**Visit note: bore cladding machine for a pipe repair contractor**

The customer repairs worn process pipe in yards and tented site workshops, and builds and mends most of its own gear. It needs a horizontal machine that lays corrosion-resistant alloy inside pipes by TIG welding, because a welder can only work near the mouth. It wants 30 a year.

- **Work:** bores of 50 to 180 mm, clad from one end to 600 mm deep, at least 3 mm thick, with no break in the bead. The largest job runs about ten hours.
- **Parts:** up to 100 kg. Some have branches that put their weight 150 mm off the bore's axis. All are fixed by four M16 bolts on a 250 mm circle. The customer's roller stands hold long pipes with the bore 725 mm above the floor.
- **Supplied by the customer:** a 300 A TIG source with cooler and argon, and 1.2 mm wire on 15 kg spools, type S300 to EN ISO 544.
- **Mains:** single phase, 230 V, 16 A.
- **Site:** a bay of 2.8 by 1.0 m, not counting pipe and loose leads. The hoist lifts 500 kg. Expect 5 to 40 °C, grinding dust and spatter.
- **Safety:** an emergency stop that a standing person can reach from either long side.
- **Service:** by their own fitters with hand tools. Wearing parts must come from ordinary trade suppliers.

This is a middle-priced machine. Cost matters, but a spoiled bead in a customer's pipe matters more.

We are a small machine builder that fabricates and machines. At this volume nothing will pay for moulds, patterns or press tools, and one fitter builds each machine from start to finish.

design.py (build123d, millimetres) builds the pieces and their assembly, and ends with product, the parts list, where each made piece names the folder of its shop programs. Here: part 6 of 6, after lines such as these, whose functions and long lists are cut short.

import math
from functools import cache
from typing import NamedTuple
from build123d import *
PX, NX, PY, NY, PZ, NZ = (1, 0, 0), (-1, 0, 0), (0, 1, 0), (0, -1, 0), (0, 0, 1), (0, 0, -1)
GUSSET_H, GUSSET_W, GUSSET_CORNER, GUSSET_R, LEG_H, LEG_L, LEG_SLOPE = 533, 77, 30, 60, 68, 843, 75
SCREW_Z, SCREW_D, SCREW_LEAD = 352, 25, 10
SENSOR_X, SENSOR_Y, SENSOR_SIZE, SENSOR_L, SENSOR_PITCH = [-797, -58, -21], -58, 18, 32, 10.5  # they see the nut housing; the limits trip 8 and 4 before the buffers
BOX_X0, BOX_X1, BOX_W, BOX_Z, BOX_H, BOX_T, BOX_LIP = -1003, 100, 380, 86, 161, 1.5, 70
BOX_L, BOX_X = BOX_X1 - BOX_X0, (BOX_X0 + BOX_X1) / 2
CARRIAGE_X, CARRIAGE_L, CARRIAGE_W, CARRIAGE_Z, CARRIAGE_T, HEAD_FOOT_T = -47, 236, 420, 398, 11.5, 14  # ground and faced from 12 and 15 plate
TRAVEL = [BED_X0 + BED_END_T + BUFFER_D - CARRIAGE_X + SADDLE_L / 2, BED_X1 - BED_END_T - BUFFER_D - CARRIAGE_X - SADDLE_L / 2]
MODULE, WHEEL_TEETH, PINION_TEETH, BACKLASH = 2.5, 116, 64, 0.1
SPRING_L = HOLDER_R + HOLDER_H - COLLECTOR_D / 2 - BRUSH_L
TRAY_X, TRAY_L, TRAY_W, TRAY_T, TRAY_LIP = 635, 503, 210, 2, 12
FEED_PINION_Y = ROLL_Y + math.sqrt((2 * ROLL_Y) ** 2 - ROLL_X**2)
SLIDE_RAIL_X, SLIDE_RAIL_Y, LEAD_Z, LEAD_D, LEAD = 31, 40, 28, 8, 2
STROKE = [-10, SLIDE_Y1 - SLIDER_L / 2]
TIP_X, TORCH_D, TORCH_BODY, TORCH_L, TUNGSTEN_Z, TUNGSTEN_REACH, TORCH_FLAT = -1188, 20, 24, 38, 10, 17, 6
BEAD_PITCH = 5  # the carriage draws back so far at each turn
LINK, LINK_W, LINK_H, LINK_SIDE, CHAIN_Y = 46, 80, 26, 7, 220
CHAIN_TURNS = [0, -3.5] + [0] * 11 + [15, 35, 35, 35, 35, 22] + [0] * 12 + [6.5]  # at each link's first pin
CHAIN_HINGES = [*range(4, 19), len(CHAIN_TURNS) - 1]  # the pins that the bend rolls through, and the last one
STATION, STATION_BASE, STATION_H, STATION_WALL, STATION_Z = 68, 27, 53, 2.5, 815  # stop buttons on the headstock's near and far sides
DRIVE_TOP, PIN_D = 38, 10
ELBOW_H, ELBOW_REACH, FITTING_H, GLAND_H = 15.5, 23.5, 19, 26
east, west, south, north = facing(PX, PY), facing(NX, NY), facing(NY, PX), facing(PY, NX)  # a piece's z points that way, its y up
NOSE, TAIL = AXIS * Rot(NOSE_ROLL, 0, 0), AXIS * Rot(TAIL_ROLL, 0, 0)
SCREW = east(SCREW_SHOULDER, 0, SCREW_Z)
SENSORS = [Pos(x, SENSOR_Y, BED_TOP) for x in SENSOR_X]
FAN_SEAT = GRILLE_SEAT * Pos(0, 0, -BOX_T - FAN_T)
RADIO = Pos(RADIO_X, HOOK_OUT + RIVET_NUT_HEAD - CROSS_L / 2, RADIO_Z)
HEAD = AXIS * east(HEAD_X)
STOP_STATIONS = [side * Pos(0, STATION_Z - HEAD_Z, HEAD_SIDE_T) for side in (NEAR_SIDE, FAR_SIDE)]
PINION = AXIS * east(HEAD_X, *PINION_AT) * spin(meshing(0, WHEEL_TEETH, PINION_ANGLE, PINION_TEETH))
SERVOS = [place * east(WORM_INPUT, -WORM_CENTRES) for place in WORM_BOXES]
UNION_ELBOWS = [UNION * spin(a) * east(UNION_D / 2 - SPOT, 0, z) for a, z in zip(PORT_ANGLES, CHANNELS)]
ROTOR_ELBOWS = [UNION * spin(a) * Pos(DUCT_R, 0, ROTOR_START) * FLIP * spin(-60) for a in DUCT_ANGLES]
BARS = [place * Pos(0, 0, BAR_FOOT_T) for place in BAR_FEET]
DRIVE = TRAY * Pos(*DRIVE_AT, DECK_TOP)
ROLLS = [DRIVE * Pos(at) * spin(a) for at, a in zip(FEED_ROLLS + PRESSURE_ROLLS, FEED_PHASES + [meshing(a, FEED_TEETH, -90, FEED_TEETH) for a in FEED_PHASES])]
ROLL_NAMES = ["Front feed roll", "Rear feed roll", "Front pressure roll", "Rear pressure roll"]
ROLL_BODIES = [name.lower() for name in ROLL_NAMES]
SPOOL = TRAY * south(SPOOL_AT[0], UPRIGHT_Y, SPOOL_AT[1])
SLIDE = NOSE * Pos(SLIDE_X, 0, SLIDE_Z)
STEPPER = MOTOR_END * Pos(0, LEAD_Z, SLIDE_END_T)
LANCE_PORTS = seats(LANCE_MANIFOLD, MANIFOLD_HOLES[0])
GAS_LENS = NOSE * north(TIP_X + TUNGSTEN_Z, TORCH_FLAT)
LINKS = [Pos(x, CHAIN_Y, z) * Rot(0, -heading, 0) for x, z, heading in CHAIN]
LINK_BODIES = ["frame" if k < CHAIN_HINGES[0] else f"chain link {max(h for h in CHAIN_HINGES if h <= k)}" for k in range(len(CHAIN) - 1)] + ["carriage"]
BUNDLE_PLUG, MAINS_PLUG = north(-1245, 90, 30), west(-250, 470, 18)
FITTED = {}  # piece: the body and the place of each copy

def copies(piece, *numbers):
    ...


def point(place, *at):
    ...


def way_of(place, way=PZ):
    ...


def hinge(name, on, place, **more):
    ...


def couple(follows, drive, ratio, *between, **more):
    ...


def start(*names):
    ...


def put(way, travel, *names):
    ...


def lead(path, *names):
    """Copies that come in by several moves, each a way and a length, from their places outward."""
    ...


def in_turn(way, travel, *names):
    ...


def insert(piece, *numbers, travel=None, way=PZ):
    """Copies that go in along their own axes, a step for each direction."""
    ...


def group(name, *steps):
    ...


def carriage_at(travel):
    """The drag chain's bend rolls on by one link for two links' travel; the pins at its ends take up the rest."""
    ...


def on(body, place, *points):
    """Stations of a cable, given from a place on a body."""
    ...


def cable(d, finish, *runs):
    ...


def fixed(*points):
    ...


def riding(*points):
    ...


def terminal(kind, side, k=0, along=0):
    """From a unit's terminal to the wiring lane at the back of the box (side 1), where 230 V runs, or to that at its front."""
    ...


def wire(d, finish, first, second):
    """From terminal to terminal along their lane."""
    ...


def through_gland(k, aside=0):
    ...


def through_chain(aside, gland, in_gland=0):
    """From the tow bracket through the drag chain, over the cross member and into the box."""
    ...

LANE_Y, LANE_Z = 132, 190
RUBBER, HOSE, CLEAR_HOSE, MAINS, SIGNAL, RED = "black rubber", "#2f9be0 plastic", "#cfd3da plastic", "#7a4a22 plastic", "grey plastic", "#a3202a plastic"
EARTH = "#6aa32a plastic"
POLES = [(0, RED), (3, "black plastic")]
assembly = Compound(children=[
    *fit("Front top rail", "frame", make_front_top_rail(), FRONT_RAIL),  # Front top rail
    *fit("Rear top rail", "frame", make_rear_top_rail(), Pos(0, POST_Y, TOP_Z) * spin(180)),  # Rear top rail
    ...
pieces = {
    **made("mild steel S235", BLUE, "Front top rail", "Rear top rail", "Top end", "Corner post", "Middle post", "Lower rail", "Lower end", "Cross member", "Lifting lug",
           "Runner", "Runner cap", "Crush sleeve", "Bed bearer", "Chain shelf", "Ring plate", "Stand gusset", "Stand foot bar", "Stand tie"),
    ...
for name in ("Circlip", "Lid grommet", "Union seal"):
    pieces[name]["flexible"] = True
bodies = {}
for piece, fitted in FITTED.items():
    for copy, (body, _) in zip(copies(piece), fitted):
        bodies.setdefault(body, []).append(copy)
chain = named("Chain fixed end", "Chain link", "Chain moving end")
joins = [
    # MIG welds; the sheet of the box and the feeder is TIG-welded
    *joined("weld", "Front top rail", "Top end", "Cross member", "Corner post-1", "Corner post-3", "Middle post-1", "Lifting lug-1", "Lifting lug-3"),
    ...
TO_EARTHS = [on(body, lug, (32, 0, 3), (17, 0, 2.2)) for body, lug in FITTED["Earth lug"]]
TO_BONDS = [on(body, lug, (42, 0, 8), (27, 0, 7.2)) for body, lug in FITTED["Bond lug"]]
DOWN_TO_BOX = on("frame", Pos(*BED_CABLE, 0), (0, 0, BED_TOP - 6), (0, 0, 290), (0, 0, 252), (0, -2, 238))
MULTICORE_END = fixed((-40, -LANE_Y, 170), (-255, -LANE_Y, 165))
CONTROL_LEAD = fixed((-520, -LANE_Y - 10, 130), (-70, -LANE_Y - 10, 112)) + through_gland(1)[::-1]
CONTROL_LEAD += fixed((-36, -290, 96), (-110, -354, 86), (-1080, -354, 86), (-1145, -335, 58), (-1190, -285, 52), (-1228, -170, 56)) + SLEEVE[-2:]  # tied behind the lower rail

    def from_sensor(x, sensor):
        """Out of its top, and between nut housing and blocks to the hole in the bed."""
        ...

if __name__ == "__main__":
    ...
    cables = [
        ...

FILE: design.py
        *[cable(3, SIGNAL, from_sensor(x, sensor), DOWN_TO_BOX,
                fixed((-160, -110, 200), (-200, -LANE_Y - 16, 186), (-550, -LANE_Y - 16, 186)), terminal("plc", -1, along=27)[::-1]) for x, sensor in zip(SENSOR_X, SENSORS)],
        # mains, receiver and the welding source's control lead
        cable(9, RUBBER, on("frame", MAINS_PLUG, (0, 0, 0), (0, 0, -30)), fixed((-80, 430, 8), (20, 340, 30), (40, 275, 112)), through_gland(5), fixed((0, LANE_Y + 10, 125), (-870, LANE_Y + 10, 125), (-930, 110, 150)), terminal("terminals", 1, along=-14)[::-1]),
        cable(9, RUBBER, on("frame", RADIO, (-75, 0, 60), (-75, 12, 62)), fixed((-222, -262, 160), (-252, -248, 134)), through_gland(0), fixed((-300, -LANE_Y - 16, 150), (-470, -LANE_Y - 8, 215), (-700, -LANE_Y - 8, 215)), terminal("relay", -1, along=4)[::-1]),
        cable(8, SIGNAL, terminal("plc", -1, along=45), CONTROL_LEAD),
        cable(6, SIGNAL, on("carriage", STOP_STATIONS[0], *[(0, -STATION / 2 - y, STATION_BASE / 2) for y in (10, 40)]),
              riding((-99, -173, 718), (-120, -171, 741), (-120, -172, 890), (-120, -152, 912), (-120, 0, 903), (-120, 152, 912), (-120, 172, 890), (-120, 171, 741), (-101, 173, 718)),
              on("carriage", STOP_STATIONS[1], *[(3.2, -STATION / 2 - y, STATION_BASE / 2) for y in (40, 10)])),  # from the near stop button over the headstock to the far one
        cable(6, SIGNAL, on("carriage", STOP_STATIONS[1], *[(-3.2, -STATION / 2 - y, STATION_BASE / 2) for y in (10, 40)]), riding((-72, 192, 620), (-52, CHAIN_Y + 6, 520)), through_chain(12, 2, 4),
              fixed((30, -60, 210), (-60, -LANE_Y - 8, 222), (-690, -LANE_Y - 8, 222)), terminal("relay", -1, along=4)[::-1]),  # both of the headstock's stop buttons, in series
        cable(4, SIGNAL, terminal("relay", -1), fixed((-680, -LANE_Y - 14, 160)), CONTROL_LEAD),  # its cores for the source's enable
        # earth
        cable(4, EARTH, terminal("terminals", 1, along=-23), fixed((-950, 130, 112)), TO_EARTHS[0]),
        cable(4, EARTH, terminal("terminals", -1, along=-23), fixed((-900, -LANE_Y + 14, 226), (-200, -LANE_Y + 14, 226), (-158, -80, 216)), DOWN_TO_BOX[::-1], TO_EARTHS[1]),
        cable(4, EARTH, terminal("terminals", 1, along=-23), fixed((-880, LANE_Y + 18, 165), (-60, LANE_Y + 18, 165)), through_gland(3, -3.2)[::-1], fixed((20, 280, 228), (85, 285, 255)), TO_EARTHS[2]),
        cable(4, EARTH, terminal("terminals", 1, along=-23), fixed((-880, LANE_Y + 18, 170), (-60, LANE_Y + 18, 170)), through_chain(17.5, 1, -3.2)[::-1], riding((-28, CHAIN_Y + 8, 510)), TO_EARTHS[3]),
        cable(2.5, EARTH, MULTICORE_END, fixed((-880, -LANE_Y + 6, 160)), terminal("terminals", -1, along=-23)[::-1]),
        cable(13, RUBBER, TO_BONDS[1][::-1], riding((10, 178, 578), (8, 192, 535), (-28, CHAIN_Y - 14, 510)), through_chain(-12, 0)[: len(LINKS) + 1],
              fixed((54, 222, 314), (26, 230, 331), (-22, 255, 322), (-34, 305, 280), (5, 340, 252), (54, 322, 256)), TO_BONDS[0]),  # welding-size bond
        # inside the box
        *[wire(5, MAINS, terminal(*first), terminal(*second)) for first, second in (
            (("terminals", 1, 0, 5), ("breaker", 1, 0, -5)), (("breaker", 1, 0, 5), ("filter", 1, 0, -4)), (("filter", 1), ("supply", 1)), (("filter", 1, 0, 4), ("contactor", 1, 0, -18)),
            (("contactor", 1), ("contactor", 1, 1)), (("contactor", 1, 1, 9), ("servo", 1, 0, -4)), (("contactor", 1, 1, 18), ("servo", 1, 1, -4)))],
        *[wire(4, RED, terminal(*first), terminal(*second)) for first, second in (
            (("supply", -1), ("plc", -1, 0, -45)), (("supply", -1, 0, -9), ("relay", -1)), (("supply", -1, 0, -18), ("contactor", -1)), (("contactor", -1, 0, 9), ("contactor", -1, 1)),
            (("relay", -1, 0, -4), ("contactor", -1, 0, -18)), (("relay", -1, 0, -4), ("contactor", -1, 1, -18)), (("contactor", -1, 1, 9), ("wire", -1, 0, -4)), (("contactor", -1, 1, 18), ("stepper", -1, 0, -4)),
            (("supply", -1, 0, 9), ("board", -1, 0, -34)))],
        *[wire(4, SIGNAL, terminal(*first), terminal(*second)) for first, second in (
            (("plc", -1, 0, -27), ("relay", -1, 0, 4)), (("plc", -1, 0, -9), ("servo", -1, 0, -4)), (("plc", -1), ("servo", -1, 1, -4)), (("plc", -1, 0, 9), ("stepper", -1)),
            (("plc", 1, 0, 18), ("board", 1, 0, 2)), (("plc", 1, 0, 27), ("wire", 1)), (("stepper", 1), ("board", 1, 0, -38)))],
        *[cable(2, finish, on("frame", FAN_SEAT, (pole - 30, 0, 0), (pole - 30, 0, -10)), fixed((-802, -LANE_Y - 6, 175 + pole)), terminal("supply", -1, along=18 + 3 * pole)[::-1]) for pole, finish in POLES],
    ]

    TAIL_UP, TAIL_DOWN, NOSE_UP, NOSE_OUT, NOSE_IN = way_of(TAIL), way_of(TAIL, NZ), way_of(NOSE), way_of(NOSE, PY), way_of(NOSE, NY)
    order = sum([
        # frame and ring stand
        start("Corner post"),
        in_turn(PZ, 250, "Lower rail", "Lower end", "Middle post", "Front top rail", "Rear top rail", "Top end", "Cross member", "Chain shelf", "Runner", "Runner cap", "Lifting lug"),
        put(NZ, 60, "Bed bearer"), insert("Crush sleeve", travel=50, way=NZ), insert("Rivet nut", travel=20),
        group("ring stand", start("Stand gusset"), in_turn(NX, 80, "Stand tie", "Ring plate", "Stand foot bar")),
        put(PZ, 100, "@ring stand"), put(PZ, LEG_H, "Stand shim"), insert("Stand washer", travel=20), insert("Stand bolt"),
        # bed and feed axis
        group("bed", start("Bed plate"), in_turn(PZ, 30, "Bed wall", "Bed filler")),
        put(PZ, 100, "@bed"), insert("Bearer screw"), insert("Bed bolt"), insert("Bed washer", travel=20), insert("Bed nut", travel=20),
        insert("Earth lug", 2, 3, travel=10), insert("Earth screw", 1, 2),
        put(PZ, 80, "Guide rail", "Limit sensor"), insert("Rail screw"), insert("Sensor screw"), put(PX, 320, "Guide block"),
        group("fixed end", start("Bed end-2"), insert("Buffer", 3, 4, travel=25)),
        group("floating end", start("Bed end-1"), insert("Buffer", 1, 2, travel=25)),
        group("feed screw", start("Ball screw", "Ball nut"), put(NX, 960, "Nut housing"), insert("Ball nut screw")),
        put(PZ, 100, "@feed screw"), put(PX, 240, "@fixed end"), put(NX, 70, "@floating end"), put(NZ, 30, "Bed dowel"), insert("Bed end screw"),

        *[put(PX, 180, f"Thrust bearing outer ring-{k}", f"Thrust bearing inner ring-{k}") for k in (1, 2)],
        in_turn(PX, 160, "Screw lock nut", "Feed neck"), insert("Neck screw", 1, 2, 3, 4), insert("Drive key", 1, travel=20),
        put(NX, 30, "Ball bearing outer ring-1", "Ball bearing inner ring-1"), in_turn(NX, 20, "Circlip", "Bearing cap-1"), insert("Bearing cap screw", 1, 2, 3, 4),
        group("feed drive", start("Feed gearbox", "Feed gearbox plug", "Feed worm wheel", "Feed worm"), put(NX, 20, "Feed torque arm"), insert("Gearbox screw", 1, 2),
              put(way_of(SERVOS[0]), 40, "Servo motor-1", "Servo encoder-1", "Servo rotor-1"), insert("Servo screw", 1, 2, 3, 4)),
        put(PX, 170, "@feed drive"), insert("Torque arm screw", 1, 2),
        # electrical box
        group("panel", start("Mounting plate"), put(NZ, 15, "Board standoff"), put(PZ, 20, "DIN rail", "Mains filter", "Servo drive", "Stepper drive", "Wire speed controller", "Feeder board"),
              insert("Unit screw"), insert("Board screw"), put(PZ, 20, "Terminal strip", "Circuit breaker", "Contactor", "Safety relay", "Power supply", "PLC")),
        group("fan", start("Fan", "Fan impeller"), put(NX, 20, *copies("Fan nut", 1, 2)), put(PX, 20, *copies("Fan nut", 3, 4))),
        group("door", start("Box door"), put(NY, 20, "Door filter mat")),
        group("box", start("Box tub"), lead([(NZ, 15), (PX, BOX_L)], "Hanger nut"), put(NZ, 15, "Plate standoff", "Earth stud"), put(NX, 20, "Box left end"), put(PX, 20, "Box right end"),
              *[lead([(PZ, 20), (NY, 100), (PZ, BOX_H)], name) for name in ("Earth lug-1", "Earth nut")],
              lead([(PY, 100), (PZ, BOX_H)], "@fan"), put(NY, 20, "Fan grille", "Outlet grille"), insert("Fan screw"), insert("Outlet screw", travel=12),
              put(NY, 20, "Fan filter mat", "Outlet filter mat"), put(NY, 20, "Fan filter cover", "Outlet filter cover"), insert("Cable gland", travel=15),
              lead([(PY, 100), (PZ, BOX_H)], *copies("Gland nut", 1, 2)), lead([(NY, 100), (PZ, BOX_H)], *copies("Gland nut", 3, 4, 5, 6)), lead([(NX, 20), (PZ, BOX_H)], "Gland nut-7"),
              put(PZ, 170, "@panel"), insert("Mounting plate screw"),
              put(PY, 20, "@door"), insert("Door screw", travel=12), put(PZ, 20, "Box lid"), insert("Lid screw", travel=12), put(PZ, 20, "Box hanger", "Lid grommet")),
        put(NZ, 250, "@box"), insert("Hanger bolt"),
        group("receiver", start("Radio receiver", "Emergency stop"), put(PY, 80, "Receiver bracket"), insert("Receiver screw")),
        lead([(PY, 25), (PZ, 220)], "@receiver"), insert("Receiver bracket screw"),
        # carriage
        put(PZ, 60, "Saddle"), insert("Block screw"), insert("Nut housing screw"), put(PZ, 10, "Cover glide"), insert("Glide screw"),
        put(PZ, 30, "Carriage plate"), insert("Carriage screw"), put(NX, 1400, "Way cover"), insert("Way cover screw"),
        # headstock
        group("headstock", start("Headstock foot"), put(PZ, 20, "Headstock front plate", "Headstock rear plate"), put(NY, 60, "Headstock near side"), put(PY, 60, "Headstock far side")),
        put(PZ, 40, "@headstock"), insert("Headstock washer", travel=20), insert("Headstock bolt"), put(PZ, 45, "Headstock dowel"),
        group("wheel", start("Spindle wheel"), insert("Index screw")), put(PZ, 480, "Pinion"), put(PZ, 340, "@wheel"),
        group("keyed pinion shaft", start("Pinion shaft"), insert("Drive key", 2, travel=20)), put(PX, 130, "@keyed pinion shaft"), put(NX, 60, "Pinion sleeve"),
        put(NX, 20, "Ball bearing outer ring-2", "Ball bearing inner ring-2"), put(PX, 150, "Ball bearing outer ring-3", "Ball bearing inner ring-3"),
        put(NX, 20, "Bearing cap-2"), insert("Bearing cap screw", 5, 6, 7, 8), put(PX, 140, "Spindle neck"), insert("Neck screw", 5, 6, 7, 8), insert("Drive key", 3, travel=20),
        group("front cartridge", start("Bearing cartridge-1"), put(NX, 55, "Spindle bearing cup-1")), put(NX, 55, "@front cartridge"),
        group("rear cartridge", start("Bearing cartridge-2"), put(PX, 55, "Spindle bearing cup-2")), put(PX, 55, "@rear cartridge"), insert("Cartridge screw"),
        group("keyed spindle", start("Spindle"), put(PX, 630, "Spindle bearing cone-1"), insert("Spindle key", travel=20)), put(NX, 660, "@keyed spindle"),
        in_turn(PX, 560, "Spindle bearing cone-2", "Spindle lock nut"),
        group("front cap", start("Front seal cap"), put(PX, 20, "Front seal")), put(NX, 40, "@front cap"),
        group("rear cap", start("Rear seal cap"), put(NX, 20, "Rear seal")), put(PX, 520, "@rear cap"), insert("Seal cap screw"), insert("Index sensor", travel=45),
        group("spindle drive", start("Spindle gearbox", "Spindle gearbox plug", "Spindle worm wheel", "Spindle worm"), put(NX, 20, "Spindle torque arm"), insert("Gearbox screw", 3, 4),
              put(way_of(SERVOS[1]), 40, "Servo motor-2", "Servo encoder-2", "Servo rotor-2"), insert("Servo screw", 5, 6, 7, 8)),
        put(PX, 140, "@spindle drive"), insert("Torque arm screw", 3, 4),
        # collector, union and slip ring
        group("collector", start("Collector hub"), put(NX, 70, "Collector insulator"), put(PX, 60, "Collector ring"), insert("Collector washer", travel=20), insert("Collector screw", travel=40), put(PX, 40, "Power lug-3"), insert("Power lug screw", 3)),
        put(PX, 500, "@collector"), insert("Hub set screw", 1, 2, travel=25),
        group("brush gear", start("Brush yoke"), put(PX, 20, "Brush holder"), insert("Holder screw"), insert("Holder nut", travel=12)),
        put(PX, 100, "Brush pillar"), put(PX, 500, "@brush gear"), insert("Yoke washer", travel=20), insert("Yoke screw"),
        insert("Brush", travel=50), insert("Brush spring", travel=25), insert("Brush cap", travel=20), insert("Brush cap screw"), insert("Brush lug", travel=20), insert("Brush lug screw"),
        group("rotor", start("Union rotor"), put(PX, 150, "Union bearing outer ring-1", "Union bearing inner ring-1")),
        group("union", start("Union housing"), in_turn(PX, 120, "Union seal energiser", "Union seal"), put(NX, 150, "@rotor"),
              put(PX, 25, "Union bearing outer ring-2", "Union bearing inner ring-2"), put(PX, 20, "Union cover"), insert("Union cover screw"), insert("Hose elbow", travel=12)),
        put(PX, 420, "@union"), insert("Hub set screw", 3, 4, travel=36), insert("Union stay", travel=20),
        *[group(f"torque bar {k}", start(f"Torque bar foot-{k}"), put(PX, 20, f"Torque bar-{k}")) + put(way_of(BARS[k - 1], PX), 60, f"@torque bar {k}") for k in (1, 2)],
        insert("Bar foot screw"), insert("Stay screw"),
        group("slip ring", start("Slip ring stator", "Slip ring rotor"), put(NX, 20, "Torque tab"), insert("Tab screw"), insert("Tab bush", travel=20)),
        put(PX, 220, "@slip ring"), put(PX, 20, "Tab washer"), insert("Bar end screw"),
        put(PZ, 20, "Headstock cover"), insert("Headstock cover screw"), put(PZ, 20, "Terminal base"), insert("Terminal base screw"), put(PZ, 20, "Bus bar"), insert("Bus bar screw"),
        put(PZ, 20, "Power lug-1", "Power lug-2"), insert("Power lug screw", 1, 2),
        # tail and wire feeder
        put(PX, 80, "Tail hub"), insert("Spindle end screw"), insert("Tail hub screw"),
        group("tail bracket", start("Tail plate"), in_turn(PX, 200, "Tail shelf", "Tail rib"), put(NX, 20, "Arc voltage isolator"), insert("Isolator screw"), insert("Sleeve grommet", travel=20)),
        put(PX, 90, "@tail bracket"), insert("Tail plate screw"), put(PX, 20, "Hose guide ring"), insert("Guide ring screw"),
        put(TAIL_UP, 20, "Feeder carrier"), insert("Carrier screw"), *[put(TAIL_UP, 20, *valve) for valve in zip(copies("Valve"), copies("Valve coil"))], put(TAIL_UP, 20, "Flow switch"), insert("Valve screw"),
        group("feeder", start("Feeder deck"), put(TAIL_DOWN, 20, "Deck nut"), put(TAIL_DOWN, 20, "Feeder tray"), in_turn(TAIL_UP, 30, "Spool upright", "Feeder guard"),
              put(way_of(TAIL, NY), 30, "Guard strut", "Upright web"), insert("Feeder rib", travel=10), insert("Guard panel", travel=50), insert("Guard front", travel=20, way=NZ),
              *[lead([(PX, 15), (TAIL_UP, 30), (way_of(TAIL, way), 60)], plug) for way, plug in zip((NY, PY), copies("Guard plug"))]),
        put(TAIL_UP, 30, "@feeder"), lead([(TAIL_UP, 40), (way_of(TAIL, NY), TRAY_W)], "Tray screw"),
        lead([(TAIL_UP, 30), (PX, 60), (way_of(TAIL, NY), 300)], "Wire drive base", "Wire drive housing", "Wire drive pinion", *ROLL_NAMES, "Pressure arms", "Front tension knob", "Rear tension knob", "Wire inlet", "Wire outlet"),
        lead([(TAIL_UP, 100), (way_of(TAIL, NY), TRAY_W)], "Wire drive screw"), put(way_of(SPOOL), 30, "Spool axle", "Spool drum", "Spool brake knob"), insert("Spool axle screw"), insert("Spool nut", travel=45),
        # torch slide and lance
        group("torch support", start("Torch bracket"), put(NX, 20, "Torch shelf")), in_turn(NX, 20, "Nose hub", "@torch support"), insert("Nose screw"),
        group("slider", start("Slider"), put(NOSE_OUT, 30, "Lead nut"), insert("Lead nut screw", travel=16)),
        group("slide motor", start("Slide stepper", "Lead screw"), put(NOSE_IN, 270, "Slide motor end"), insert("Stepper screw", travel=16)),
        group("table", start("Torch table"), put(NOSE_UP, 20, "Clamp base"), insert("Clamp base screw", travel=28)),
        group("torch slide", start("Slide base"), put(NOSE_UP, 50, "Slide rail"), insert("Slide rail screw"), insert("Slide stop screw"), put(NOSE_OUT, 170, "Slide block"),
              put(NOSE_UP, 50, "@slider"), insert("Slider screw", travel=50), put(NOSE_OUT, 260, "@slide motor"), put(NOSE_IN, 30, "Slide knob end"), insert("Slide end screw"),
              put(NOSE_IN, 25, "Knob bearing outer ring", "Knob bearing inner ring"),  # by a sleeve on both rings, with the lead screw's rear end on the anvil
              put(NOSE_IN, 20, "Bearing retainer"), insert("Retainer screw"), put(NOSE_IN, 20, "Slide knob"), insert("Knob set screw"),
              put(NOSE_UP, 20, "@table"), insert("Table screw"), insert("Slide home sensor", travel=10)),
        put(NX, 150, "@torch slide"), insert("Slide base screw"),
        group("guide", start("Wire guide"), insert("Wire tip", travel=6), in_turn(PX, 680, "Guide insulator", "Guide clip-1", "Guide clip-2", "Guide sleeve")),
        group("lance core", start("Lance manifold"), in_turn(NX, 900, "Water tube", "Current tube")),
        group("lance", start("@lance core"), in_turn(NX, 900, "Jacket O-ring", "Lance jacket", "Lance bush", "Lance sleeve", "Guide clamp", "Front lance sleeve"), put(NX, 740, "@guide"),
              put(NX, 40, "Torch head"),  # brazed and pressure-tested with the jacket pushed back, which is then screwed on
              insert("Guide clip screw"), insert("Guide clamp screw"), insert("Liner nipple", 2, travel=8),
              insert("Gas lens", travel=12), insert("Tungsten", travel=15), insert("Gas cup", travel=12), insert("Lance fitting", travel=10), insert("Power lug", 4, travel=10), insert("Power lug screw", 4)),
        group("hooded cap", start("Clamp cap"), put(PX, 20, "Manifold hood"), insert("Hood screw")),
        in_turn(NOSE_UP, 40, "@lance", "@hooded cap"), insert("Clamp screw"), lead([(NX, 30), (TAIL_UP, 400)], "Liner nipple-1"),
        # drag chain and leads
        insert("Earth lug", 4, travel=10), insert("Earth screw", 3), insert("Bond lug", travel=10), insert("Bond screw"),
        insert("Stop station base", travel=20), insert("Stop station screw", travel=30),
        *[put(way, 40, f"Stop station lid-{k}", f"Stop station button-{k}") for k, way in ((1, NY), (2, PY))],
        put(PY, 30, "Tow bracket"), insert("Tow screw"), [{"put": [link], "in_place": "opened"} for link in chain], insert("Chain screw"),
        put(PZ, 50, "Bundle connector", "Mains plug"),
    ], [])

    product = {
        "name": "Pipe bore cladding machine",
        "yearly": 30,
        "pieces": pieces,
        "bodies": bodies,
        "joins": joins,
        "joints": [
            {"name": "travel", "type": "slide", "on": "frame", "moves": "carriage", "at": [CARRIAGE_X, 0, SCREW_Z], "axis": list(PX), "range": TRAVEL},
            hinge("spindle", "carriage", HEAD),
            {"name": "radius", "type": "slide", "on": "spindle", "moves": "torch", "at": point(SLIDE, 0, 0, LEAD_Z), "axis": NOSE_OUT, "range": STROKE},
            hinge("wire feed", "spindle", DRIVE * Pos(0, FEED_PINION_Y, DRIVE_TOP)),
            hinge("ball screw", "frame", SCREW),
            hinge("feed motor", "frame", SERVOS[0]),
            hinge("pinion", "carriage", PINION),
            hinge("spindle motor", "carriage", SERVOS[1]),
            hinge("lead screw", "spindle", STEPPER),
            *[hinge(body, "spindle", place) for body, place in zip(ROLL_BODIES, ROLLS)],
            hinge("spool", "spindle", SPOOL * Pos(0, 0, 90), holds_by=["Spool brake knob-1", "Spool drum-1"]),
            *[hinge(body, "frame", place) for body, place in FITTED["Fan impeller"]],
            *[hinge(LINK_BODIES[k], LINK_BODIES[k - 1], LINKS[k] * south(0), range=[-CHAIN_TURNS[k] - 4, 40 - CHAIN_TURNS[k]], limp=True) for k in CHAIN_HINGES[:-1]],
        ],
        "loops": [{"between": LINK_BODIES[-2:], "at": point(LINKS[-1]), "axis": list(NY)}],
        "stops": [
            {"joint": "travel", "at": TRAVEL[0], "between": ["Saddle-1", "Buffer-1"]},
            {"joint": "travel", "at": TRAVEL[1], "between": ["Saddle-1", "Buffer-3"]},
            {"joint": "radius", "at": STROKE[0], "between": ["Slider-1", "Slide stop screw-1"]},
            {"joint": "radius", "at": STROKE[1], "between": ["Slider-1", "Slide motor end-1"]},
        ],
        "couples": [
            couple("ball screw", "travel", -360 / SCREW_LEAD, "Ball screw-1", "Ball nut-1", unit=True),
            couple("feed motor", "ball screw", 20, "Feed worm-1", "Feed worm wheel-1", unit=True),
            couple("pinion", "spindle", -WHEEL_TEETH / PINION_TEETH, "Pinion-1", "Spindle wheel-1"),
            couple("spindle motor", "pinion", 80, "Spindle worm-1", "Spindle worm wheel-1", unit=True),
            couple("lead screw", "radius", -360 / LEAD, "Lead screw-1", "Lead nut-1", unit=True),
            *[couple(ROLL_BODIES[k], "wire feed", -1, f"{ROLL_NAMES[k]}-1", "Wire drive pinion-1") for k in (0, 1)],
            *[couple(ROLL_BODIES[k + 2], ROLL_BODIES[k], -1, f"{ROLL_NAMES[k + 2]}-1", f"{ROLL_NAMES[k]}-1") for k in (0, 1)],
        ],
        "drives": [
            {"joint": "travel", "by": ["Servo motor-1", "Servo rotor-1"], "rated": 1000, "peak": 3000, "speed": 25},  # the servo drives limit the torque to these peaks
            {"joint": "spindle", "by": ["Servo motor-2", "Servo rotor-2"], "rated": 70, "peak": 120, "speed": 60},  # rated at welding speed, where unbalance asks 25, seals, brushes and bearings 25; top speed and peak are for setting
            {"joint": "radius", "by": ["Slide stepper-1", "Lead screw-1"], "rated": 200, "peak": 300, "speed": 10},
            {"joint": "wire feed", "by": ["Wire drive housing-1", "Wire drive pinion-1"], "rated": 4, "peak": 8, "speed": 620},
        ],
        "tools": [{"on": "Tungsten-1", "at": point(GAS_LENS, 0, 0, TUNGSTEN_REACH - TORCH_FLAT), "payload_kg": 0}],
        "springs": [{"copy": copy, "from": [body, point(place)], "to": [body, point(place, 0, 0, SPRING_L)]} for copy, (body, place) in zip(copies("Brush spring"), FITTED["Brush spring"])],
        "cables": cables,
        "order": order,
        "show": [
            *[{"move": carriage_at(-2 * LINK * k), "seconds": 0.3, "steady": True} for k in range(1, 7)],
            {"move": {**carriage_at(-12 * LINK), "radius": 60}, "seconds": 0.6},
            {"move": {**carriage_at(3 * BEAD_PITCH - 12 * LINK), "spindle": -3 * 360, "wire feed": 2160}, "seconds": 4, "steady": True},
            {"move": {**carriage_at(3 * BEAD_PITCH - 12 * LINK), "radius": 0}, "seconds": 0.5},
        ],
        "carries": [{"on": ["Ring plate-1"], "newtons": 1000}, {"on": ["Spool drum-1"], "newtons": 150}],
        "tolerances": {"together": [["Bed plate", "Bed end"], ["Headstock foot", "Carriage plate"], ["Carriage plate", "Saddle"], ["Headstock foot", "Saddle"]]},
        "spec": {
            "grams": 393000,
            "volts": 230,
            "watts": 1100,
            "flows": [
                *[{"of": fluid, "bar": 4, "in": point(first, 12, 0, ELBOW_H), "out": point(second, 12, 0, ELBOW_H), "bore": 4}
                  for fluid, first, second in zip(("water", "water", "argon"), UNION_ELBOWS, ROTOR_ELBOWS)],
                {"of": "water", "bar": 4, "in": point(LANCE_PORTS[2], 0, 0, 8), "out": point(LANCE_PORTS[1], 0, 0, 8)},
                {"of": "argon", "bar": 0.2, "in": point(LANCE_PORTS[0], 0, 0, 8), "out": point(GAS_LENS, 3.1, 0, 4)},
            ],
        },
    }
